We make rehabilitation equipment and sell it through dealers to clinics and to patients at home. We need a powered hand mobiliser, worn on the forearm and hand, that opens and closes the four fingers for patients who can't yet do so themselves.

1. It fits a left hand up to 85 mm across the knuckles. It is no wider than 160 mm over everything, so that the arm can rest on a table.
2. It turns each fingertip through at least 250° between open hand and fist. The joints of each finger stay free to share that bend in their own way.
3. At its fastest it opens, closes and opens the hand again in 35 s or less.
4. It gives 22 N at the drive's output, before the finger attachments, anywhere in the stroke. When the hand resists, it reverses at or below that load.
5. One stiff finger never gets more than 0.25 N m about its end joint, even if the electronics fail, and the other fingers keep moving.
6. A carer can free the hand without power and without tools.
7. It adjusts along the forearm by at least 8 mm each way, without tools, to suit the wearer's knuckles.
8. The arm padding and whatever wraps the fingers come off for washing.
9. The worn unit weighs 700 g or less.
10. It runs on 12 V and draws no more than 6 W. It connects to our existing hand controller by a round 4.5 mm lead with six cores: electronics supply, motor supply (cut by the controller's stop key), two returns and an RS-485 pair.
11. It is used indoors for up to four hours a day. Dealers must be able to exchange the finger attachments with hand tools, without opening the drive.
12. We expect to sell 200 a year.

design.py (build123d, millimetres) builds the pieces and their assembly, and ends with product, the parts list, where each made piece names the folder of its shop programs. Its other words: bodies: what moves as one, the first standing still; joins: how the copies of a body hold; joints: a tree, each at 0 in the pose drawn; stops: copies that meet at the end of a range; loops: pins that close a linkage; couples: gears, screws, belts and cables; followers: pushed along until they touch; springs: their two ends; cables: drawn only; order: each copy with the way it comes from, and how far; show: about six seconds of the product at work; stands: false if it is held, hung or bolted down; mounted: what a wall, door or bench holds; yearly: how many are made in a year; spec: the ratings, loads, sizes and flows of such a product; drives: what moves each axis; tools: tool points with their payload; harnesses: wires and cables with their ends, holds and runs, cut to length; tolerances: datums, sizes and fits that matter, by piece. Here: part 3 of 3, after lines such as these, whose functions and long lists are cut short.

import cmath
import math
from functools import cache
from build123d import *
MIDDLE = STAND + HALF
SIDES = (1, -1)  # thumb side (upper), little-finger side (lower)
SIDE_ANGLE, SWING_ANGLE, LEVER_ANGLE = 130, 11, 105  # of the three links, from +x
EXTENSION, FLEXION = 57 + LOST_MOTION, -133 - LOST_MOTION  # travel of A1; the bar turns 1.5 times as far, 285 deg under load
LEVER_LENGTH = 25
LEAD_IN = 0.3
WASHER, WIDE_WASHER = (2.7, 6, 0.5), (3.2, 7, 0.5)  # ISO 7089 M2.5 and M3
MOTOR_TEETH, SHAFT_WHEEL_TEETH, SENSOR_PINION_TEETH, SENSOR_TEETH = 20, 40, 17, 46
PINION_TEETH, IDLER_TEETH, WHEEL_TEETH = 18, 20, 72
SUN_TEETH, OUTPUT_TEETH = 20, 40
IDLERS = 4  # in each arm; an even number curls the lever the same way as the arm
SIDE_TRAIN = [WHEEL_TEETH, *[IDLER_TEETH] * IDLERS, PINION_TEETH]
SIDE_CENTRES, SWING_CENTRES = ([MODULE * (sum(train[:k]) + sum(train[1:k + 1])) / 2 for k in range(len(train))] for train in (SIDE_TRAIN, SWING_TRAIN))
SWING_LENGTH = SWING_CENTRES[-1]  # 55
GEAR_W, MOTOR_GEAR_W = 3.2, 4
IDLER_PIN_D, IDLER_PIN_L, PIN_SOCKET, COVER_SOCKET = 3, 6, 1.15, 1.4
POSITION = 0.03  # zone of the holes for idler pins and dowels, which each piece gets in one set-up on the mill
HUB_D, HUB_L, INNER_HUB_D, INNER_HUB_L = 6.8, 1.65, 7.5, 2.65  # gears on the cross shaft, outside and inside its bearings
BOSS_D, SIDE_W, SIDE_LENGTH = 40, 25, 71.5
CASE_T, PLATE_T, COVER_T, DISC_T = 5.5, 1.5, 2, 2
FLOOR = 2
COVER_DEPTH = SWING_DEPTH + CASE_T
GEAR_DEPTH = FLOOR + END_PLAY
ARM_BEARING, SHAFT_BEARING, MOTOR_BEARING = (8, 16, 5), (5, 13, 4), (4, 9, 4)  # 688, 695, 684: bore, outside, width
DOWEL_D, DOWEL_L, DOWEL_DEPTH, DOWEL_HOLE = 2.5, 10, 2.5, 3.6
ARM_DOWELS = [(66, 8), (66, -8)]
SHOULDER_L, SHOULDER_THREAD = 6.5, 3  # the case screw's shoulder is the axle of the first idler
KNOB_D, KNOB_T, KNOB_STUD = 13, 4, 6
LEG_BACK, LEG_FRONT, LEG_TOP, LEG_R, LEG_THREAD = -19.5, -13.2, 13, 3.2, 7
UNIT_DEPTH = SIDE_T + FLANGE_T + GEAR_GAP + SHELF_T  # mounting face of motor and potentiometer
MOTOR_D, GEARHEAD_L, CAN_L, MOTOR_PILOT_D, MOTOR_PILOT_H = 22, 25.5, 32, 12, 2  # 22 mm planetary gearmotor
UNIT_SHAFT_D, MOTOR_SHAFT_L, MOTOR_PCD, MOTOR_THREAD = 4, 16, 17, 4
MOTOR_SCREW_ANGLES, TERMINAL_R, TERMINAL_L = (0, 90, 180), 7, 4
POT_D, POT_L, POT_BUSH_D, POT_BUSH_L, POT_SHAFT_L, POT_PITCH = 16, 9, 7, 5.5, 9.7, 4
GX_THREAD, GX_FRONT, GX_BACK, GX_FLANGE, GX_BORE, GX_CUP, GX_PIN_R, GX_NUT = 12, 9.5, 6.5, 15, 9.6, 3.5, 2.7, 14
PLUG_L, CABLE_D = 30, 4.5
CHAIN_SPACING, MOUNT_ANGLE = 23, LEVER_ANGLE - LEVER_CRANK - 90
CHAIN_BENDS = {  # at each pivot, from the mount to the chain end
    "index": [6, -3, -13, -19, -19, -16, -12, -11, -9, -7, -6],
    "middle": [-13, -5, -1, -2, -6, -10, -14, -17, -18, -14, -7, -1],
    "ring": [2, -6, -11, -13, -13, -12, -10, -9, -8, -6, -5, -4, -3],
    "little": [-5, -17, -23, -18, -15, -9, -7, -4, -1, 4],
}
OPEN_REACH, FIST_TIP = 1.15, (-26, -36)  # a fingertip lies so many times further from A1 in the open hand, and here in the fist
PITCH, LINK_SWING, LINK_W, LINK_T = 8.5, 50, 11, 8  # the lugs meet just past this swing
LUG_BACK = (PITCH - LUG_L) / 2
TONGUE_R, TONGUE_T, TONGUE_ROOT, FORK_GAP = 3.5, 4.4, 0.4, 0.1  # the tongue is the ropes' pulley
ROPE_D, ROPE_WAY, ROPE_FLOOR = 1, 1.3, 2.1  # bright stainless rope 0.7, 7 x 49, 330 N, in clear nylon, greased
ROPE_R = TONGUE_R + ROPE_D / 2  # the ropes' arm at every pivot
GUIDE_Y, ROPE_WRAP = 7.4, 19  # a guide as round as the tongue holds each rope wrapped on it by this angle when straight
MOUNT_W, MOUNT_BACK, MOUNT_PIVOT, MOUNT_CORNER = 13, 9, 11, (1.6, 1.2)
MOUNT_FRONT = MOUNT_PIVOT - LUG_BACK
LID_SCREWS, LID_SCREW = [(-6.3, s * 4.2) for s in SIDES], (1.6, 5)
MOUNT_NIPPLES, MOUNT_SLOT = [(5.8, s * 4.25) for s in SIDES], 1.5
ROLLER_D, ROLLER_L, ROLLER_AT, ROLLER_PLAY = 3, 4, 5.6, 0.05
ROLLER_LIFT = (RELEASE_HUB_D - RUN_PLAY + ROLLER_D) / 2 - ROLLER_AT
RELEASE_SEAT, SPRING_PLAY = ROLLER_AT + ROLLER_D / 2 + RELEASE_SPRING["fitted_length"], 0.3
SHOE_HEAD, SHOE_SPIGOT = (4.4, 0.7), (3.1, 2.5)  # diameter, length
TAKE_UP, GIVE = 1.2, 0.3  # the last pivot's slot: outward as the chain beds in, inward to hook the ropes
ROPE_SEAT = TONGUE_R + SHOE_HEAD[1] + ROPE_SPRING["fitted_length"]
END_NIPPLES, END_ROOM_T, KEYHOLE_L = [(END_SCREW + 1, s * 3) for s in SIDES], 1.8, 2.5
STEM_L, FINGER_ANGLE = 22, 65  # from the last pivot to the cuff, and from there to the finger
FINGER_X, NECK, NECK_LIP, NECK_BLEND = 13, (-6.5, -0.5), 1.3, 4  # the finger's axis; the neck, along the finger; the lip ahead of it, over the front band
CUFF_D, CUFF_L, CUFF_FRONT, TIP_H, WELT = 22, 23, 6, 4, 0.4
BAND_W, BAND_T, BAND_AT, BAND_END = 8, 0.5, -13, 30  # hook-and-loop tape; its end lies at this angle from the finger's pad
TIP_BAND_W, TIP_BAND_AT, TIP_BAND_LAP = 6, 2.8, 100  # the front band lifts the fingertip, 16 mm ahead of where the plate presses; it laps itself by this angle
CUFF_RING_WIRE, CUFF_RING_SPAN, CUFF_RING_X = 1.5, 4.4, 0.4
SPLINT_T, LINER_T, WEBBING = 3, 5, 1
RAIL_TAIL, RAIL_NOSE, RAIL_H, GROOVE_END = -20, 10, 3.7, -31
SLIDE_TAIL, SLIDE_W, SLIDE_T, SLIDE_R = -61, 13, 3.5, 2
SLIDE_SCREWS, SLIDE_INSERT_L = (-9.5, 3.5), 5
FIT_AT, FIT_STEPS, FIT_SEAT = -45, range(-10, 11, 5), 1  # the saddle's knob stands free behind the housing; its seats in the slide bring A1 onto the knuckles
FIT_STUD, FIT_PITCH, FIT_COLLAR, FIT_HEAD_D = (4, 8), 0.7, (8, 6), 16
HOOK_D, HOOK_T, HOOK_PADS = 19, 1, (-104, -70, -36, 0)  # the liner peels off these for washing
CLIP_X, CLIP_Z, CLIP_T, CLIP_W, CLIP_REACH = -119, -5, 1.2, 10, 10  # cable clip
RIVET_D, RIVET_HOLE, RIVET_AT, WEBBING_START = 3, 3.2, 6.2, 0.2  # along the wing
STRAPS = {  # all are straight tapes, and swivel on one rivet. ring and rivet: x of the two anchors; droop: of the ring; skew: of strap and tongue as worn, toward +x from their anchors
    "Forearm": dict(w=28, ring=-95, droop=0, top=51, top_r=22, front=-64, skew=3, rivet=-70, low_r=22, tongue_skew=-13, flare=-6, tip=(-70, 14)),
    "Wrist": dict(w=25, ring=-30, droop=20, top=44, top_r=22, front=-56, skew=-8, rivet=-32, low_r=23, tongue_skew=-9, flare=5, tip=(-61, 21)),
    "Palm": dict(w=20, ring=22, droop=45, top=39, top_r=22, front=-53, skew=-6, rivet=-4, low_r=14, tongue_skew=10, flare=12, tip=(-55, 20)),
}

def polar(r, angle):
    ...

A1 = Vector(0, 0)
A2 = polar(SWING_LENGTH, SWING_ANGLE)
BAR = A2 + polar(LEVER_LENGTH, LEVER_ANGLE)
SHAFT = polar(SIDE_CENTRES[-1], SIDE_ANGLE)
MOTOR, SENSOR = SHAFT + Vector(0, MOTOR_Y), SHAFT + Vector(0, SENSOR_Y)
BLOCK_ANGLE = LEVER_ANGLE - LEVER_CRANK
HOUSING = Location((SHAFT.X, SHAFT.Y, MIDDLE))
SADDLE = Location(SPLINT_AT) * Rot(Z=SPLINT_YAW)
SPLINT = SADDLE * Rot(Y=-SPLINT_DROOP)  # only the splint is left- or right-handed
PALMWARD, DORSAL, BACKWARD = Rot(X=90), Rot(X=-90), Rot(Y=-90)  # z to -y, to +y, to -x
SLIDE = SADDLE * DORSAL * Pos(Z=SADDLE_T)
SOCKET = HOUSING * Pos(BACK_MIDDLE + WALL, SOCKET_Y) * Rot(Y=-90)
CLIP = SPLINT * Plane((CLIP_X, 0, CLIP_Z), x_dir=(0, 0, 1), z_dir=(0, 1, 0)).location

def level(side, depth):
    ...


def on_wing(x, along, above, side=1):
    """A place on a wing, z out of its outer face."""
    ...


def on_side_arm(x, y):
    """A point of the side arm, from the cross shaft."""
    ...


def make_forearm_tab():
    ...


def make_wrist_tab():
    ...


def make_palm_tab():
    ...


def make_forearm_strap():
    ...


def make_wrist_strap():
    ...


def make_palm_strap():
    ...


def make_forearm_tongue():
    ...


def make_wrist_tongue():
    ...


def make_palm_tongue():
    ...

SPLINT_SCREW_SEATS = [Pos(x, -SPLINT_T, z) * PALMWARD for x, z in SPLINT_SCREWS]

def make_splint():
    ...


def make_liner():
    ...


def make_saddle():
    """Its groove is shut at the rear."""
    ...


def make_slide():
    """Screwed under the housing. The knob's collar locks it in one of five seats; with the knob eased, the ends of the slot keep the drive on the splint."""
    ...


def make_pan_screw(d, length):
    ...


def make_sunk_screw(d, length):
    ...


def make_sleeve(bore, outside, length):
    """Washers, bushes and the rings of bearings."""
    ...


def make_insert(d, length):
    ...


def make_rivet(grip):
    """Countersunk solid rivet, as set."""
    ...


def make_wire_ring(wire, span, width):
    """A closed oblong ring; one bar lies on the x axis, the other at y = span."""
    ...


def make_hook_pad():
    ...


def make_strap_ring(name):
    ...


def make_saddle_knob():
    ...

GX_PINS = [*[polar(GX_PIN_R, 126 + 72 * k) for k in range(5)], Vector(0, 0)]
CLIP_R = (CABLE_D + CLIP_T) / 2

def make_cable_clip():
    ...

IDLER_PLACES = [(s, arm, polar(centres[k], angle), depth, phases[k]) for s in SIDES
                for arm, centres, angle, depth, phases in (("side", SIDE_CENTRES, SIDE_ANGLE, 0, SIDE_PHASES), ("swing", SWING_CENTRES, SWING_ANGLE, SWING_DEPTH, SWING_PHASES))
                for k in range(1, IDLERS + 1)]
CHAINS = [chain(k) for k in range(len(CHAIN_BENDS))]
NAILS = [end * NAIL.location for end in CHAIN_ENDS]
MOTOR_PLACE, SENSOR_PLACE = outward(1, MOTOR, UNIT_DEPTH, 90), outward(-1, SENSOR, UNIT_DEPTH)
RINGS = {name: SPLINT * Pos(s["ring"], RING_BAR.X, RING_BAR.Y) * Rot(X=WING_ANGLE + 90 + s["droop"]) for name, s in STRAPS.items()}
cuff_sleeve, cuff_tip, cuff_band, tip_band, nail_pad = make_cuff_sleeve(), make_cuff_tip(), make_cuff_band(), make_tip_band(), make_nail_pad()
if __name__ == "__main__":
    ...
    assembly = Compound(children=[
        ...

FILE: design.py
        *[n * Pos(FINGER_X, 0, CUFF_FRONT - CUFF_L) * cuff_sleeve for n in NAILS],  # Cuff sleeve
        *[n * Pos(FINGER_X, 0, CUFF_FRONT) * cuff_tip for n in NAILS],  # Cuff tip
        *[n * Pos(0, 0, BAND_AT) * Plane.ZX.location * cuff_band for n in NAILS],  # Cuff band
        *[n * Pos(0, 0, TIP_BAND_AT) * Plane.ZX.location * tip_band for n in NAILS],  # Tip band
        *[n * Pos(CUFF_RING_X, -CUFF_RING_SPAN / 2, BAND_AT) * Rot(Y=90) * make_wire_ring(CUFF_RING_WIRE, CUFF_RING_SPAN, BAND_W) for n in NAILS],  # Cuff ring
        SADDLE * DORSAL * make_saddle(),  # Saddle-1
        SLIDE * Pos(FIT_AT, 0, SLIDE_T - FIT_SEAT) * make_saddle_knob(),  # Saddle knob-1
        SLIDE * make_slide(),  # Slide-1
        *[SLIDE * Pos(x, 0, SLIDE_T) * Rot(X=180) * make_insert(3, SLIDE_INSERT_L) for x in SLIDE_SCREWS],  # Slide insert
        *[SLIDE * Pos(x, 0, -RAIL_H) * Rot(X=180) * make_sunk_screw(3, 12) for x in SLIDE_SCREWS],  # Slide screw
        SPLINT * make_splint(),  # Splint-1
        *[SPLINT * seat * make_sunk_screw(3, 8) for seat in SPLINT_SCREW_SEATS],  # Splint screw
        *[SPLINT * Pos(x, -SPLINT_T) * PALMWARD * make_hook_pad() for x in HOOK_PADS],  # Hook pad
        SPLINT * make_liner(),  # Liner-1
        SPLINT * Pos(STRAPS["Forearm"]["ring"], 0) * make_forearm_tab(),  # Forearm tab-1
        SPLINT * Pos(STRAPS["Wrist"]["ring"], 0) * make_wrist_tab(),  # Wrist tab-1
        SPLINT * Pos(STRAPS["Palm"]["ring"], 0) * make_palm_tab(),  # Palm tab-1
        RINGS["Forearm"] * make_strap_ring("Forearm"),  # Forearm ring-1
        RINGS["Wrist"] * make_strap_ring("Wrist"),  # Wrist ring-1
        RINGS["Palm"] * make_strap_ring("Palm"),  # Palm ring-1
        SPLINT * Pos(STRAPS["Forearm"]["ring"], 0) * make_forearm_strap(),  # Forearm strap-1
        SPLINT * Pos(STRAPS["Wrist"]["ring"], 0) * make_wrist_strap(),  # Wrist strap-1
        SPLINT * Pos(STRAPS["Palm"]["ring"], 0) * make_palm_strap(),  # Palm strap-1
        SPLINT * Pos(STRAPS["Forearm"]["rivet"], 0) * make_forearm_tongue(),  # Forearm tongue-1
        SPLINT * Pos(STRAPS["Wrist"]["rivet"], 0) * make_wrist_tongue(),  # Wrist tongue-1
        SPLINT * Pos(STRAPS["Palm"]["rivet"], 0) * make_palm_tongue(),  # Palm tongue-1
        *[SPLINT * on_wing(s["ring"], RIVET_AT, 2 * WEBBING) * make_rivet(SPLINT_T + 2 * WEBBING) for s in STRAPS.values()],  # Tab rivet
        *[SPLINT * on_wing(s["rivet"], RIVET_AT, WEBBING, -1) * make_sleeve(*WIDE_WASHER) for s in STRAPS.values()],  # Tongue washer
        *[SPLINT * on_wing(s["rivet"], RIVET_AT, WEBBING + WIDE_WASHER[2], -1) * make_rivet(SPLINT_T + WEBBING + WIDE_WASHER[2]) for s in STRAPS.values()],  # Tongue rivet
        CLIP * make_cable_clip(),  # Cable clip-1
        CLIP * Pos(CLIP_REACH, 0) * make_insert(3, SPLINT_T),  # Clip insert-1
        CLIP * Pos(CLIP_REACH, 0, 2 * CLIP_T + 0.1) * make_sleeve(*WIDE_WASHER),  # Clip washer-1
        CLIP * Pos(CLIP_REACH, 0, 2 * CLIP_T + 0.1 + WIDE_WASHER[2]) * make_pan_screw(3, 6),  # Clip screw-1
    ])


# ================================================================ product
ALUMINIUM, GEAR_STEEL, ANODISED = "aluminium 6061-T6", "alloy steel 42CrMo4", "black anodised"
GEARMOTOR = "planetary gear motor 22 mm, 12 V, 3 W, 370:1, 18 rpm, 0.6 N m"
POTENTIOMETER = "conductive-plastic potentiometer 16 mm, 10k linear, 340 deg, flange mount"
GX12 = "GX12 panel socket, 6 pins, 125 V, 3 A"
HANDS = {1: "upper", -1: "lower"}


def named(piece, *numbers):
    return [f"{piece}-{n}" for n in numbers]


def share(piece, each, k):
    """The copies of a piece that belong to side or chain k."""
    return named(piece, *range(each * k + 1, each * (k + 1) + 1))


def xyz(v):
    return [round(c, 4) for c in Vector(v)]


def point(place, x=0, y=0, z=0):
    return xyz((place * Pos(x, y, z)).position)


def heading(place, x=0, y=0, z=1):
    return xyz((place * Pos(x, y, z)).position - place.position)


def put(copies, way=None, travel=25):
    step = {"put": [copies] if isinstance(copies, str) else copies}
    return {**step, "from": xyz(way), "travel": travel} if way else step


def hinge(name, on, at, z, **more):
    return {"name": name, "type": "hinge", "on": on, "moves": name, "at": xyz((at.X, at.Y, z)), "axis": [0, 0, 1], **more}


def slide(name, on, place, travel):
    """Along the z of a place."""
    return {"name": name, "type": "slide", "on": on, "moves": name, "at": point(place), "axis": heading(place), "range": travel}


def mesh(follows, drive, ratio, follower, driver):
    return {"follows": follows, "drive": drive, "ratio": ratio, "between": [follower, driver]}


def thread(male, d, pitch, z0, z1, at=A1):
    return {"male": male, "d": d, "pitch": pitch, "from": xyz((at.X, at.Y, z0)), "to": xyz((at.X, at.Y, z1))}


pieces = {name: {"folder": name.lower().replace(" ", "_"), "material": material, "finish": finish} for material, finish, names in [
    ("PA12", "black plastic", ["Housing base", "Housing cover", "Finger plate"]),
    (ALUMINIUM, ANODISED, ["Motor bracket", "Sensor bracket", "Side case", "Side plate", "Swing case", "Upper swing cover", "Lower swing cover", "Upper lever", "Lower lever", "Chain mount", "Mount lid", "Saddle", "Slide"]),
    (GEAR_STEEL, "steel", ["Motor pinion", "Shaft wheel", "Shaft pinion", "Idler", "Arm wheel", "Sun gear", "Output gear", "Cross shaft", "Release hub"]),
    ("spring steel", "steel", ["Release spring", "Rope spring"]),
    ("acetal (POM)", "white plastic", ["Sensor wheel"]),
    ("acetal (POM)", "black plastic", ["Link"]),
    ("phosphor bronze", "bronze", ["Bush", "Floor bush"]),
    ("brass C360", "brass", ["Crossbar", "Sensor pinion", "Spring shoe"]),
    ("FR4", "green plastic", ["Drive board"]),
    ("ABS", "black plastic", ["Splint"]),
    ("foam", "black foam", ["Liner", "Nail pad"]),
    ("fabric", "black fabric", ["Cuff sleeve", "Cuff tip", "Cuff band", "Tip band", *[f"{s} {part}" for s in STRAPS for part in ("tab", "strap", "tongue")]]),
] for name in names}
pieces |= {name: {"bought": sold} for sold, names in {  # machine screws that clamp metal are set with medium thread locker
    "ISO7045 M3x8": ["Bracket screw"], "ISO7045 M2.5x12": ["Tail screw"], "ISO7045 M2.5x6": ["Motor screw", "Sun screw"],
    "ISO7045 M3x6": ["Nose screw", "Clip screw"], "ISO7045 M2x10": ["End screw"], "ISO7045 M2x5": ["Potentiometer screw"], "ISO4032 M2": ["Case nut", "End nut"],
    "ISO7089 M2.5": ["Sun washer", "End washer"], "ISO7089 M3": ["Clip washer", "Tongue washer"], "INSERT M3x3": ["Clip insert"], "INSERT M3x5": ["Slide insert"],
    "ISO10642 M3x8": ["Lever screw", "Splint screw"], "ISO10642 M3x12": ["Slide screw"], "ISO10642 M2.5x14": ["Hub screw"], "ISO10642 M2x5": ["Cover screw"],
    "TAPPING 2.2x13": ["Housing screw"], "TAPPING 2.2x6.5": ["Board screw"], "ISO2338 2.5x10": ["Arm dowel", "Stop pin"],
    "BEARING 688": ["Arm bearing inner", "Arm bearing outer"], "BEARING 695": ["Shaft bearing inner", "Shaft bearing outer"],
    "BEARING 684": ["Motor bearing inner", "Motor bearing outer"], "ISO4026 M2.5x2": ["Mount screw"],
}.items() for name in names}
pieces |= {name: {"bought": sold, "material": material, "finish": finish, "grams": grams} for name, sold, material, finish, grams in [
    ("Gearhead", GEARMOTOR, "steel", "steel", 42), ("Motor", GEARMOTOR, "steel", "zinc steel", 48), ("Motor shaft", GEARMOTOR, "steel", "steel", 2),
    ("Potentiometer", POTENTIOMETER, "brass", "blue plastic", 6), ("Potentiometer shaft", POTENTIOMETER, "stainless steel", "steel", 1.5),
    ("Socket", GX12, "zinc alloy, nickel plated", "nickel", 6.3), ("Socket nut", "panel nut M12 x 1", "brass", "nickel", 1),
    ("Plug", "moulded GX12 plug, 6 contacts, 125 V, 3 A", "PVC", "black plastic", 9),
    *[(name, "hardened and ground dowel pin 3 h6 x 6 h13", "hardened steel", "steel", 0.33) for name in ("Side pin", "Swing pin")],
    ("Idler bush", "wrapped composite bush 3 x 4.5 x 3", "mild steel strip with sintered bronze and PTFE lining", "bronze", 0.2),
    ("Case screw", "pan-head shoulder screw 3 x 6.5, M2, hardened", "stainless steel 420", "steel", 0.7),
    ("Knob", "knurled thumb screw M3 x 6 with dog point, plastic head 13 x 4", "steel", "black plastic", 1.2),
    ("Saddle knob", "knurled thumb screw M4 x 8 with steel collar and locking patch, plastic head 16 x 4", "steel", "black plastic", 4),
    ("Link rivet", "semi-tubular rivet 3 x 10, oval head", "aluminium", ANODISED, 0.22),
    *[(name, "countersunk solid rivet 3 x 10, ISO 1051", "aluminium", ANODISED, 0.2) for name in ("Tab rivet", "Tongue rivet")],
    ("Release roller", "cylindrical roller 3 x 4, DIN 5402", "hardened steel", "steel", 0.22),
    ("Lid screw", "countersunk socket screw M1.6 x 5", "stainless steel", "steel", 0.1),
    ("Rope nipple", "swaged barrel nipple 2.5 x 4 for wire rope", "stainless steel", "steel", 0.13),
    ("Cuff ring", "welded oblong ring for 8 mm tape", "stainless steel", "chrome", 0.5),
    *[(f"{name} ring", f"welded oblong ring for {s['w']} mm webbing", "stainless steel", "chrome", 2.7) for name, s in STRAPS.items()],
    ("Hook pad", "self-adhesive hook-and-loop coin 19 mm, hook side", "fabric", "black fabric", 0.15),
    ("Cable clip", "nylon P-clip 4.5 mm, 10 wide, black", "PA6", "black plastic", 0.55),
]}
pieces["Cable clip"]["flexible"] = pieces["Link rivet"]["set"] = pieces["Tab rivet"]["set"] = pieces["Tongue rivet"]["set"] = True
pieces["Nose screw"]["finish"] = "blackened steel"
for name, threads in {
    "Gearhead": [thread(False, 2.5, 0.45, 0, -MOTOR_THREAD, polar(MOTOR_PCD / 2, a)) for a in range(0, 360, 90)],
    "Socket": [thread(True, GX_THREAD, 1, 0, GX_FRONT)], "Socket nut": [thread(False, GX_THREAD, 1, 0, 2)], "Plug": [thread(False, GX_THREAD, 1, 4.5, GX_FRONT)],
    "Case screw": [thread(True, 2, 0.4, -SHOULDER_L, -SHOULDER_L - SHOULDER_THREAD)],
    "Knob": [thread(True, 3, 0.5, 0, -KNOB_STUD)], "Saddle knob": [thread(True, FIT_STUD[0], FIT_PITCH, 0, -FIT_STUD[1])],
    "Lid screw": [thread(True, LID_SCREW[0], 0.35, -1, -LID_SCREW[1])],
}.items():
    pieces[name]["threads"] = threads

# ---------------------------------------------------------------- the drive
FIXED = {  # what stands still with the housing, by the number of its copies
    1: ["Housing base", "Housing cover", "Motor bracket", "Sensor bracket", "Gearhead", "Motor", "Motor bearing outer", "Potentiometer", "Drive board", "Socket", "Socket nut", "Plug", "Slide"],
    2: ["Nose screw", "Housing screw", "Shaft bearing outer", "Potentiometer screw", "Board screw", "Side case", "Side plate", "Tail screw", "Case screw", "Case nut",
        "Arm bearing inner", "Sun gear", "Sun washer", "Sun screw", "Slide insert", "Slide screw"],
    3: ["Motor screw"], 4: ["Bracket screw", "Arm dowel"], 6: ["Side pin"],
}
bodies = {
    "splint": ["Splint-1"],
    "saddle knob": ["Saddle knob-1"],
    "frame": [copy for count, names in FIXED.items() for name in names for copy in share(name, count, 0)],
    "cross shaft": ["Cross shaft-1", "Shaft wheel-1", "Sensor pinion-1", *named("Shaft pinion", 1, 2), *named("Shaft bearing inner", 1, 2)],
    "motor shaft": ["Motor shaft-1", "Motor pinion-1", "Motor bearing inner-1"],
    "sensor shaft": ["Potentiometer shaft-1", "Sensor wheel-1"],
    "crossbar": ["Crossbar-1"],
}
FIT_FREE, FIT_OUT = 2 * 360, 8 * 360  # the saddle's knob is then clear of its seat, and out of its thread
joints = [{"name": "saddle knob", "type": "screw", "on": "splint", "moves": "saddle knob", "at": point(SLIDE, FIT_AT), "axis": heading(SLIDE), "pitch": FIT_PITCH, "range": [0, FIT_OUT], "comes_out": True},
          {"name": "fit", "type": "slide", "on": "splint", "moves": "frame", "at": point(SLIDE, z=-RAIL_H / 2), "axis": heading(SLIDE, 1, 0, 0), "range": [FIT_STEPS[0], FIT_STEPS[-1]],
           "after": {"saddle knob": FIT_FREE}, "holds_by": ["Saddle knob-1", "Slide-1"]},
          hinge("cross shaft", "frame", SHAFT, MIDDLE), hinge("motor shaft", "frame", MOTOR, level(1, UNIT_DEPTH)), hinge("sensor shaft", "frame", SENSOR, level(-1, UNIT_DEPTH))]
couples = []
joins = [["Motor bearing outer-1", "Motor bracket-1", "press"], ["Shaft bearing outer-1", "Motor bracket-1", "press"], ["Shaft bearing outer-2", "Sensor bracket-1", "press"],
         ["Sensor wheel-1", "Potentiometer shaft-1", "press"]]  # a stepped anvil through the bracket's flange backs the wheel, and sets its end play
X, Y, Z = Vector(1, 0, 0), Vector(0, 1, 0), Vector(0, 0, 1)
INSIDE = Vector(heading(SPLINT, 0, -1, 0))
order = [
    put("Housing base-1"), put(named("Slide insert", 1, 2), INSIDE), put("Slide-1", INSIDE), put(named("Slide screw", 1, 2), INSIDE),
    put("Drive board-1", Y, 30), put(named("Board screw", 1, 2), Y),
    put("Socket-1", X), put("Socket nut-1", -X),
    {"group": "drive", "steps": [
        put("Motor bracket-1"), put(["Shaft bearing inner-1", "Shaft bearing outer-1"], Z), put(["Motor bearing inner-1", "Motor bearing outer-1"], Z),
        {"put": ["Shaft wheel-1"], "path": [[0, 0, -INNER_HUB_L], [30, 0, 0]]}, put("Cross shaft-1", -Z, 30),
        {"group": "gearmotor", "steps": [put(["Gearhead-1", "Motor-1", "Motor shaft-1"]), put("Motor pinion-1", Z)]}, put("@gearmotor", -Z, 120),
        put(named("Motor screw", 1, 2, 3), Z, 30),
        {"group": "sensor", "steps": [
            put("Sensor bracket-1"), put(["Shaft bearing inner-2", "Shaft bearing outer-2"], -Z), put("Sensor wheel-1", X, 30),
            {"put": ["Sensor pinion-1"], "path": [[0, 0, INNER_HUB_L], [0, -25, 0]]},
            put(["Potentiometer-1", "Potentiometer shaft-1"], Z), put(named("Potentiometer screw", 1, 2), Z)]},
        put("@sensor", -Z, 40)]},
    put("@drive", Y, 45), put(named("Bracket screw", 1, 2, 3, 4), -Y), put(named("Nose screw", 1, 2), -Y),
    put("Housing cover-1", Y, 35), put(named("Housing screw", 1, 2), -Y),
]

# ---------------------------------------------------------------- the two sides
# Each side is built on its rigging pins. The motor then runs to the potentiometer's reading for RIG, and the sides go on over the pinions
for k, side in enumerate(SIDES):
    n, hand, way = k + 1, HANDS[side], Z * -side
    arm, axis = f"{hand} swing arm", "A1" if side > 0 else "A1 lower"
    cover, crank = f"{hand.title()} swing cover-1", f"{hand.title()} lever-1"
    idlers, bushes = share("Idler", 2 * IDLERS, k), share("Idler bush", 2 * IDLERS, k)
    spots = IDLER_PLACES[2 * IDLERS * k:2 * IDLERS * n]
    spindles = [f"{hand} {spot[1]} idler {i % IDLERS + 1}" for i, spot in enumerate(spots)]
    bodies[arm] = [f"Swing case-{n}", cover, f"Arm wheel-{n}", f"Arm bearing outer-{n}", f"Stop pin-{n}", f"Bush-{n}", f"Floor bush-{n}",
                   *share("Swing pin", IDLERS, k), *share("Hub screw", 3, k), *share("Cover screw", 2, k)]
    bodies["crossbar"] += [crank, f"Output gear-{n}", f"Lever screw-{n}", f"Knob-{n}"]
    joints.append(hinge(axis, "frame", A1, level(side, CASE_T), moves=arm, range=[FLEXION, EXTENSION]))
    bushed = []
    for idler_copy, bush_copy, spindle, (_, kind, at, depth, _) in zip(idlers, bushes, spindles, spots):
        bodies[spindle] = [idler_copy, bush_copy]
        joins.append([bush_copy, idler_copy, "press"])
        joints.append(hinge(spindle, arm if kind == "swing" else "frame", at, level(side, depth + GEAR_DEPTH + GEAR_W / 2)))
        bushed += [{"group": spindle, "steps": [put(idler_copy), put(bush_copy, way, 10)]}, put(f"@{spindle}", way)]
    train = list(zip([axis, *spindles[:IDLERS], "cross shaft"], [f"Arm wheel-{n}", *idlers[:IDLERS], f"Shaft pinion-{n}"], SIDE_TRAIN))[::side]
    couples += [mesh(b[0], a[0], -a[2] / b[2], b[1], a[1]) for a, b in zip(train, train[1:])]
    couples.append(mesh(spindles[IDLERS], axis, SUN_TEETH / IDLER_TEETH, idlers[IDLERS], f"Sun gear-{n}"))
    couples += [mesh(spindles[i + 1], spindles[i], -1, idlers[i + 1], idlers[i]) for i in range(IDLERS, 2 * IDLERS - 1)]
    if side > 0:
        joints.append(hinge("A2", arm, A2, level(1, COVER_DEPTH), moves="crossbar", range=[end * SUN_TEETH / OUTPUT_TEETH for end in (FLEXION, EXTENSION)]))
        couples.append(mesh("A2", spindles[-1], -IDLER_TEETH / OUTPUT_TEETH, "Output gear-1", idlers[-1]))
    joins += [[f"Arm bearing outer-{n}", f"Arm wheel-{n}", "press"], [f"Arm bearing inner-{n}", f"Side case-{n}", "press"], [f"Bush-{n}", cover, "press"],
              [f"Stop pin-{n}", f"Swing case-{n}", "press"], [f"Floor bush-{n}", f"Swing case-{n}", "press"],
              *[[pin, f"Side plate-{n}", "press"] for pin in share("Side pin", IDLERS - 1, k)],
              *[[dowel, ("Motor bracket-1", "Sensor bracket-1")[k], "press"] for dowel in share("Arm dowel", 2, k)]]
    order += [put(share("Arm dowel", 2, k), -way), put(f"Shaft pinion-{n}", -way), {"group": f"{hand} side", "steps": [
        put(f"Side case-{n}"), put(f"Case screw-{n}", -way),
        {"group": f"{hand} wheel", "steps": [put(f"Arm wheel-{n}"), put([f"Arm bearing inner-{n}", f"Arm bearing outer-{n}"], way)]}, put(f"@{hand} wheel", way),
        put(share("Side pin", IDLERS - 1, k), way), *bushed[:2 * IDLERS], put(f"Side plate-{n}", way), put(f"Case nut-{n}", way),
        {"group": f"{hand} case", "steps": [put(f"Swing case-{n}"), put(f"Stop pin-{n}", -way), put(f"Floor bush-{n}", way)]},
        *[put(copies, way) for copies in (f"@{hand} case", f"Sun gear-{n}", f"Sun washer-{n}", f"Sun screw-{n}", f"Output gear-{n}", share("Swing pin", IDLERS, k))], *bushed[2 * IDLERS:],
        {"group": f"{hand} cover", "steps": [put(cover), put(f"Bush-{n}", way)]},
        *[put(copies, way) for copies in (f"@{hand} cover", share("Hub screw", 3, k), share("Cover screw", 2, k), crank, f"Lever screw-{n}")]]},
        put(f"@{hand} side", -way, 40), put(f"Tail screw-{n}", -way)]
couples += [mesh("motor shaft", "cross shaft", -SHAFT_WHEEL_TEETH / MOTOR_TEETH, "Motor pinion-1", "Shaft wheel-1"),
            mesh("sensor shaft", "cross shaft", -SENSOR_PINION_TEETH / SENSOR_TEETH, "Sensor wheel-1", "Sensor pinion-1")]

# ---------------------------------------------------------------- the four chains
RELEASED = [[-46.5, 221], [-45.5, 202.5], [-51, 208], [-34.5, 235]]
ropes, springs, followers, chain_steps, pivots, link_count = [], [], [], [put("Crossbar-1")], {}, 0
for k, (finger, bends) in enumerate(CHAIN_BENDS.items()):
    n, places, nail = k + 1, CHAINS[k], NAILS[k]
    root, end, nipples = places[0], places[-1], share("Rope nipple", 4, k)
    release, detent, tensioner = f"{finger} release", f"{finger} roller", f"{finger} shoe"
    links = pivots[finger] = [*[f"{finger} link {i}" for i in range(1, len(bends))], f"{finger} tip"]
    mount, lid, notched, roller, shoe = (f"{piece}-{n}" for piece in ("Chain mount", "Mount lid", "Release hub", "Release roller", "Spring shoe"))
    plate, pad, sleeve, tip, band, front_band, ring = (f"{piece}-{n}" for piece in ("Finger plate", "Nail pad", "Cuff sleeve", "Cuff tip", "Cuff band", "Tip band", "Cuff ring"))
    bodies["crossbar"] += [notched, f"Mount screw-{n}"]
    bodies |= {release: [mount, lid, *share("Lid screw", 2, k), f"Release spring-{n}", *nipples[:2]], detent: [roller]}
    joints += [hinge(release, "crossbar", BAR, root.position.Z, range=RELEASED[k], holds_by=[roller, notched]), slide(detent, release, root * Pos(0, ROLLER_AT) * DORSAL, [0, ROLLER_LIFT])]
    steps = [put(mount)]
    for i, (link, before, place, bend) in enumerate(zip(links, [release, *links], places[1:], bends), link_count + 1):
        joints.append(hinge(link, before, place.position, place.position.Z, range=[-LINK_SWING - bend, LINK_SWING - bend], limp=True))
        fork, rivet = bodies[link] = [plate if place is end else f"Link-{i}", f"Link rivet-{i + k}"]
        if place is end:
            steps.append({"group": link, "steps": [put(plate), put(pad, heading(nail, 1, 0, 0), 10), *[put(copy, heading(end, -1, 0, 0), 20) for copy in (f"Rope spring-{n}", shoe)]]})
        steps += [put(f"@{link}" if place is end else fork, heading(place, 1, 0, 0), 12), put(rivet, Z, 12)]
    link_count += len(links) - 1
    bodies[links[-1]] += [f"Rope spring-{n}", *nipples[2:], f"End screw-{n}", f"End washer-{n}", f"End nut-{n}", pad, sleeve, tip, band, front_band, ring]
    bodies[tensioner] = [shoe]
    joints.append(slide(tensioner, links[-1], end * Pos(TONGUE_R, 0) * Rot(Y=90), [-TAKE_UP, GIVE]))
    followers += [{"joint": detent, "between": [roller, notched], "toward": -1}, {"joint": tensioner, "between": [shoe, f"Link-{link_count}"], "toward": -1}]
    springs += [{"copy": f"Release spring-{n}", "from": [release, point(root, y=RELEASE_SEAT)], "to": [detent, point(root, y=ROLLER_AT + ROLLER_D / 2)]},
                {"copy": f"Rope spring-{n}", "from": [links[-1], point(end, ROPE_SEAT)], "to": [tensioner, point(end, TONGUE_R + SHOE_HEAD[1])]}]
    joins += [[pad, plate, "glue"], *[[piece, sleeve, "sew"] for piece in (tip, band, front_band)]]  # each band closes on itself by hook and loop
    # Each rope is threaded from the chain's end and gets its second nipple; with the end pressed in, that drops into the mount
    steps += [put(nipples[2:], -Z, 10), put(f"End screw-{n}", Z, 15), put(f"End washer-{n}", -Z, 10), put(f"End nut-{n}", -Z, 10), put(nipples[:2], Z, 10),
              {"group": f"{finger} hub", "steps": [put(notched), put(f"Mount screw-{n}", heading(root, 0, -1, 0), 10)]},
              *[put(copies, Z, 10) for copies in (f"@{finger} hub", roller, f"Release spring-{n}", lid, share("Lid screw", 2, k))],
              {"put": [sleeve], "in_place": "opened"}, put(tip, heading(nail), 10), put(ring, heading(nail, 0, 0, -1), 15), {"put": [band, front_band], "in_place": "threaded"}]
    chain_steps[1:1] = [{"group": f"{finger} chain", "steps": steps}, put(f"@{finger} chain", Z, 120)]
    for s, first, last in zip(SIDES, MOUNT_NIPPLES, END_NIPPLES):
        onto_tongue = Rot(Z=s * ROPE_WRAP / 2) * Pos(0, s * ROPE_R)
        eyes = [(release, root * Pos(first)), (release, root * Pos(MOUNT_FRONT, first[1]))]
        for link, place in zip(links[:-1], places[1:]):
            eyes += [(link, place * Pos(PITCH / 2, s * (GUIDE_Y - ROPE_R))), (link, place * Pos(PITCH, 0) * onto_tongue)]
        eyes += [(links[-1], end * Pos(LUG_BACK, s * ROPE_R)), (links[-1], end * Pos(last))]
        ropes.append({"d": ROPE_D, "finish": "stainless steel", "through": [[body, point(eye), heading(eye, 1, 0, 0)] for body, eye in eyes]})
order += [{"group": "chains", "steps": chain_steps}, {"put": ["@chains"], "path": [xyz(polar(10, BLOCK_ANGLE + 90)), [0, 15, 0], [60, 0, 0]]}, put(named("Knob", 1, 2), polar(1, BLOCK_ANGLE))]

# ---------------------------------------------------------------- splint and straps
OVER, UNDER = (Vector(heading(SPLINT * on_wing(0, 0, 0, side))) for side in SIDES)
order += [{"group": "splint", "steps": [
    put("Splint-1"), put([f"{s} ring-1" for s in STRAPS], OVER), {"put": [f"{s} tab-1" for s in STRAPS], "in_place": "threaded"}, put(named("Tab rivet", 1, 2, 3), -OVER, 12),
    put("Clip insert-1", -INSIDE), put("Saddle-1", -INSIDE), put(named("Splint screw", 1, 2, 3, 4), INSIDE), put(named("Hook pad", 1, 2, 3, 4), INSIDE),
    put([f"{s} tongue-1" for s in STRAPS], UNDER, 10), put(named("Tongue washer", 1, 2, 3), UNDER), put(named("Tongue rivet", 1, 2, 3), -UNDER, 12),
    {"put": ["Liner-1"], "path": [xyz(INSIDE * 4), heading(SPLINT, -180, 0, 0)]}, *[{"put": [f"{s} strap-1"], "in_place": "threaded"} for s in STRAPS]]},
    put("@splint", heading(SADDLE, -1, 0, 0), 90), put("Saddle knob-1", -INSIDE, 12),
    put("Plug-1", -X), put("Cable clip-1", -INSIDE), put("Clip washer-1", -INSIDE), put("Clip screw-1", -INSIDE)]
joins += [[pad, "Splint-1", "glue"] for pad in named("Hook pad", 1, 2, 3, 4)]
joins += [["Clip insert-1", "Splint-1", "press"], *[[insert, "Housing base-1", "press"] for insert in named("Slide insert", 1, 2)]]  # knurled and set with heat


# ---------------------------------------------------------------- the stroke
def arrow(length, angle):
    return cmath.rect(length, math.radians(angle))


def chain_at(a1, bends):
    """The pivots of a chain and then its fingertip, as complex numbers, with A1 turned so far."""
    roll = a1 * (1 + SUN_TEETH / OUTPUT_TEETH)
    spots = [arrow(SWING_LENGTH, SWING_ANGLE + a1) + arrow(LEVER_LENGTH, LEVER_ANGLE + roll) + arrow(MOUNT_PIVOT, MOUNT_ANGLE + roll)]
    for i in range(1, len(bends)):
        spots.append(spots[-1] + arrow(PITCH, MOUNT_ANGLE + roll + sum(bends[:i])))
    return [*spots, spots[-1] + (STEM_L + arrow(FINGER_X, FINGER_ANGLE - 90)) * arrow(1, MOUNT_ANGLE + roll + sum(bends))]


def worn_bends(a1, drawn):
    """The ropes keep the sum of the bends, so the bar turns the fingertip."""
    start, bends, most = chain_at(0, drawn)[-1], drawn, LINK_SWING - 2
    end, limit = (OPEN_REACH * abs(start), EXTENSION) if a1 > 0 else (complex(*FIST_TIP), FLEXION)
    for step in range(1500):
        angle = a1 * min(step / 1000, 1)
        *spots, fingertip = chain_at(angle, bends)
        pull = start * (end / start) ** (angle / limit) - fingertip
        bends = [bend * (1 - abs(a1) / 1e5) + ((spots[-1] - spot).conjugate() * pull).imag / 200 for bend, spot in zip(bends, spots)]  # each evens out, and gives to the pull
        bends = [max(-most, min(most, bend + (sum(drawn) - sum(bends)) / len(bends))) for bend in bends]
    return bends


def stroke(a1):
    move = {"A1": a1}
    for finger, drawn in CHAIN_BENDS.items():
        move |= {link: round(worn - bend, 1) for link, bend, worn in zip(pivots[finger], drawn, worn_bends(a1, drawn))}
    return {"move": move, "seconds": 0.55, "steady": True}


# ---------------------------------------------------------------- wiring
def pigtail(name, after, unit, place, lugs, header, way, length, wires):
    """Wires soldered to the lugs at the back of a unit, and plugged into the board."""
    pins = {str(k + 1): point(place, *lug) for k, lug in enumerate(lugs)}
    return {"name": name, "after": after,
            "ends": {"unit": {"on": unit, "by": "solder", "at": point(place, z=lugs[0][2]), "out": heading(place, z=-1), "pins": pins}, "board": {"board": "Drive board-1", "ref": header}},
            "runs": [["unit", length, *[point(HOUSING, *p) for p in way], "board"]],
            "wires": [[net, f"unit.{pin}", f"board.{pin}", f"AWG26 silicone {colour}", amps] for pin, (net, colour, amps) in zip(pins, wires)]}


CORES = [("+12V", "red", 0.1), ("VMOT", "orange", 0.22), ("GND", "black", 0.16), ("GND", "brown", 0.16), ("BUS_A", "white", 0.05), ("BUS_B", "green", 0.05)]
LOOP = [(-207, -2, 48), (-216, 2, 30), (-207, 6, 11), (-187, 6, 3)]  # from the clip down to the table
LEAD = [(x, y, CABLE_D / 2) for x, y in [(-166, -5), (-159, -27), (-166, -51), (-181, -72), (-199, -86), (-222, -95), (-248, -99), (-273, -97), (-295, -91), (-307, -84)]]
harnesses = [
    pigtail("Inlet", "@drive", "Socket-1", SOCKET, [(p.X, p.Y, -GX_BACK - GX_CUP) for p in GX_PINS], "J1", [(-17, 18, 4), (-21, 22, 14)], 40, CORES),
    pigtail("Motor", "@drive", "Motor-1", MOTOR_PLACE, [(x, 0, -GEARHEAD_L - CAN_L - TERMINAL_L) for x in (-TERMINAL_R, TERMINAL_R)], "J2", [(-9, 17, -22), (-19, 21, -15)], 45,
            [("MOT_A", "red", 0.22), ("MOT_B", "black", 0.22)]),
    pigtail("Sensor", "@drive", "Potentiometer-1", SENSOR_PLACE, [(0, y, -POT_L - TERMINAL_L) for y in (POT_PITCH, 0, -POT_PITCH)], "J3", [(-9, 18, -28), (-19, 21, -25)], 40,
            [("POT_HI", "red", 0.01), ("ANGLE", "yellow", 0.01), ("POT_LO", "blue", 0.01)]),
    {"name": "Controller lead", "after": "Cable clip-1",
     "ends": {"plug": {"on": "Socket-1", "drawn": "Plug-1", "by": "mould", "at": point(SOCKET, z=PLUG_L), "out": heading(SOCKET)},
              "controller": {"by": "open", "at": xyz(LEAD[-1]), "out": xyz(polar(1, -35))}},
     "holds": {"clip": {"by": "Cable clip-1", "at": point(CLIP, z=CLIP_R + CLIP_T / 2), "along": heading(SPLINT, -1, 0, 0)}},
     "runs": [["plug", 105, "clip"], {"via": ["clip", 331, *map(xyz, Spline(*LOOP, *LEAD).positions([k / 24 for k in range(24)])), "controller"], "dressed": True}],
     "cables": [{"kind": "6x0.14 cable, twisted pairs, black", "d": CABLE_D, "from": "plug", "to": "controller",
                 "cores": [[net, str(k + 1), str(k + 1), colour, amps] for k, (net, colour, amps) in enumerate(CORES)]}]},
]


# ---------------------------------------------------------------- tolerances
def hole_pattern(joint_face, bores):
    """Bores that meet those of another piece. Datums: the joint face, the first bore and the last."""
    return {"general": "ISO 2768-mK", "datums": [xyz(at) for at in (joint_face, bores[0], bores[-1])],
            "features": [{"at": xyz(at), "size": "H7", "position": POSITION} for at in bores]}


def side_bores(pin_z, dowel_z):
    return [*[(x, 0, pin_z) for x in SIDE_CENTRES[1:-1]], *[(x, y, dowel_z) for x, y in ARM_DOWELS]]


def swing_bores(z):
    return [(x, 0, z) for x in reversed(SWING_CENTRES[1:])]


def bracket_bores(hand):
    return [(p.X, hand * p.Y, SHAFT_BEARING[2] / 2) for p in (Vector(0, 0), *[on_side_arm(*at) for at in ARM_DOWELS])]


BOSS_RIM, SOCKET_LEVEL = LEAD_IN - BOSS_D / 2, FLOOR - PIN_SOCKET / 2

tolerances = {
    "Side case": hole_pattern((BOSS_RIM, 0, CASE_T), side_bores(SOCKET_LEVEL, CASE_T - DOWEL_HOLE / 2)),
    "Side plate": hole_pattern((BOSS_RIM, 0, 0), side_bores(PLATE_T / 2, PLATE_T / 2)),
    "Swing case": hole_pattern((BOSS_RIM, 0, CASE_T), swing_bores(SOCKET_LEVEL)),
    **{f"{hand.title()} swing cover": hole_pattern((BOSS_RIM, 0, 0), swing_bores(COVER_SOCKET / 2)) for hand in HANDS.values()},
    "Motor bracket": hole_pattern((LEG_FRONT, 0, 0), bracket_bores(-1)),
    "Sensor bracket": hole_pattern((LEG_FRONT, 0, 0), bracket_bores(1)),
}

product = {
    "name": "Portable hand mobiliser",
    "yearly": 200,
    "pieces": pieces,
    "bodies": bodies,
    "joins": joins,
    "joints": joints,
    "couples": couples,
    "loops": [{"between": ["crossbar", "lower swing arm"], "at": xyz((A2.X, A2.Y, level(-1, COVER_DEPTH))), "axis": [0, 0, 1]}],  # the lower train drives this pivot as the upper one drives A2
    "followers": followers,
    "springs": springs,
    "stops": [{"joint": "fit", "at": at, "between": ["Slide-1", "Saddle knob-1"]} for at in (FIT_STEPS[0], FIT_STEPS[-1])],
    "drives": [{"joint": "A1", "by": ["Gearhead-1", "Motor shaft-1"], "rated": 2.05, "peak": 2.07, "speed": 13.3}],  # 0.36 N m at the 0.14 A that the bridge passes, x 8 x 0.72; 18 rpm / 8. Motor and gears are sized for 3 N m
    "tools": [{"on": "Crossbar-1", "at": xyz((BAR.X, BAR.Y, MIDDLE)), "payload_kg": 2.25}],  # 22 N on the bar itself, which takes 2 N m in the fist
    # Rails, from the 12 V 1.5 A adapter through the hand controller, its lead, the GX12 socket and J1:
    #   +12V, 0.1 A: the 78L05, whose 5 V feed microcontroller, oscillator, RS-485 driver and potentiometer;
    #   VMOT, 12 V, 0.14 A, wired for 0.22: the H-bridge; the controller's stop key opens this core.
    # Motor: DRV8870, whose amplified shunt gives the current for load reversal; J2, Motor harness. Reversal follows the potentiometer's angle:
    #   at most 1.0 N m at A1 in the open hand and 1.98 N m in the fist, which is 22 N on the bar itself. A fixed divider caps the bridge
    #   at 0.14 A, and firmware can only lower that. Whatever the motor does, a finger gets no more than its release passes.
    # Potentiometer: analogue input of the ATtiny1614; J3, Sensor harness.
    "cables": ropes,
    "harnesses": harnesses,
    "order": order,
    "tolerances": tolerances,
    "show": [*[stroke(EXTENSION * k / 2) for k in (1, 2, 1, 0)], *[stroke(FLEXION * k / 4) for k in (1, 2, 3, 4, 3, 2, 1, 0)]],  # a cycle takes 29 s or more
    "stands": False,  # it is worn
    "mounted": ["Splint-1"],  # strapped to the forearm
    "spec": {"grams": 700, "volts": 12, "watts": 6,
             "loads": [{"on": "Crossbar-1", "newtons": 22, "way": xyz(Z.cross(BAR).normalized()), "at": xyz((BAR.X, BAR.Y, MIDDLE))}]},
}
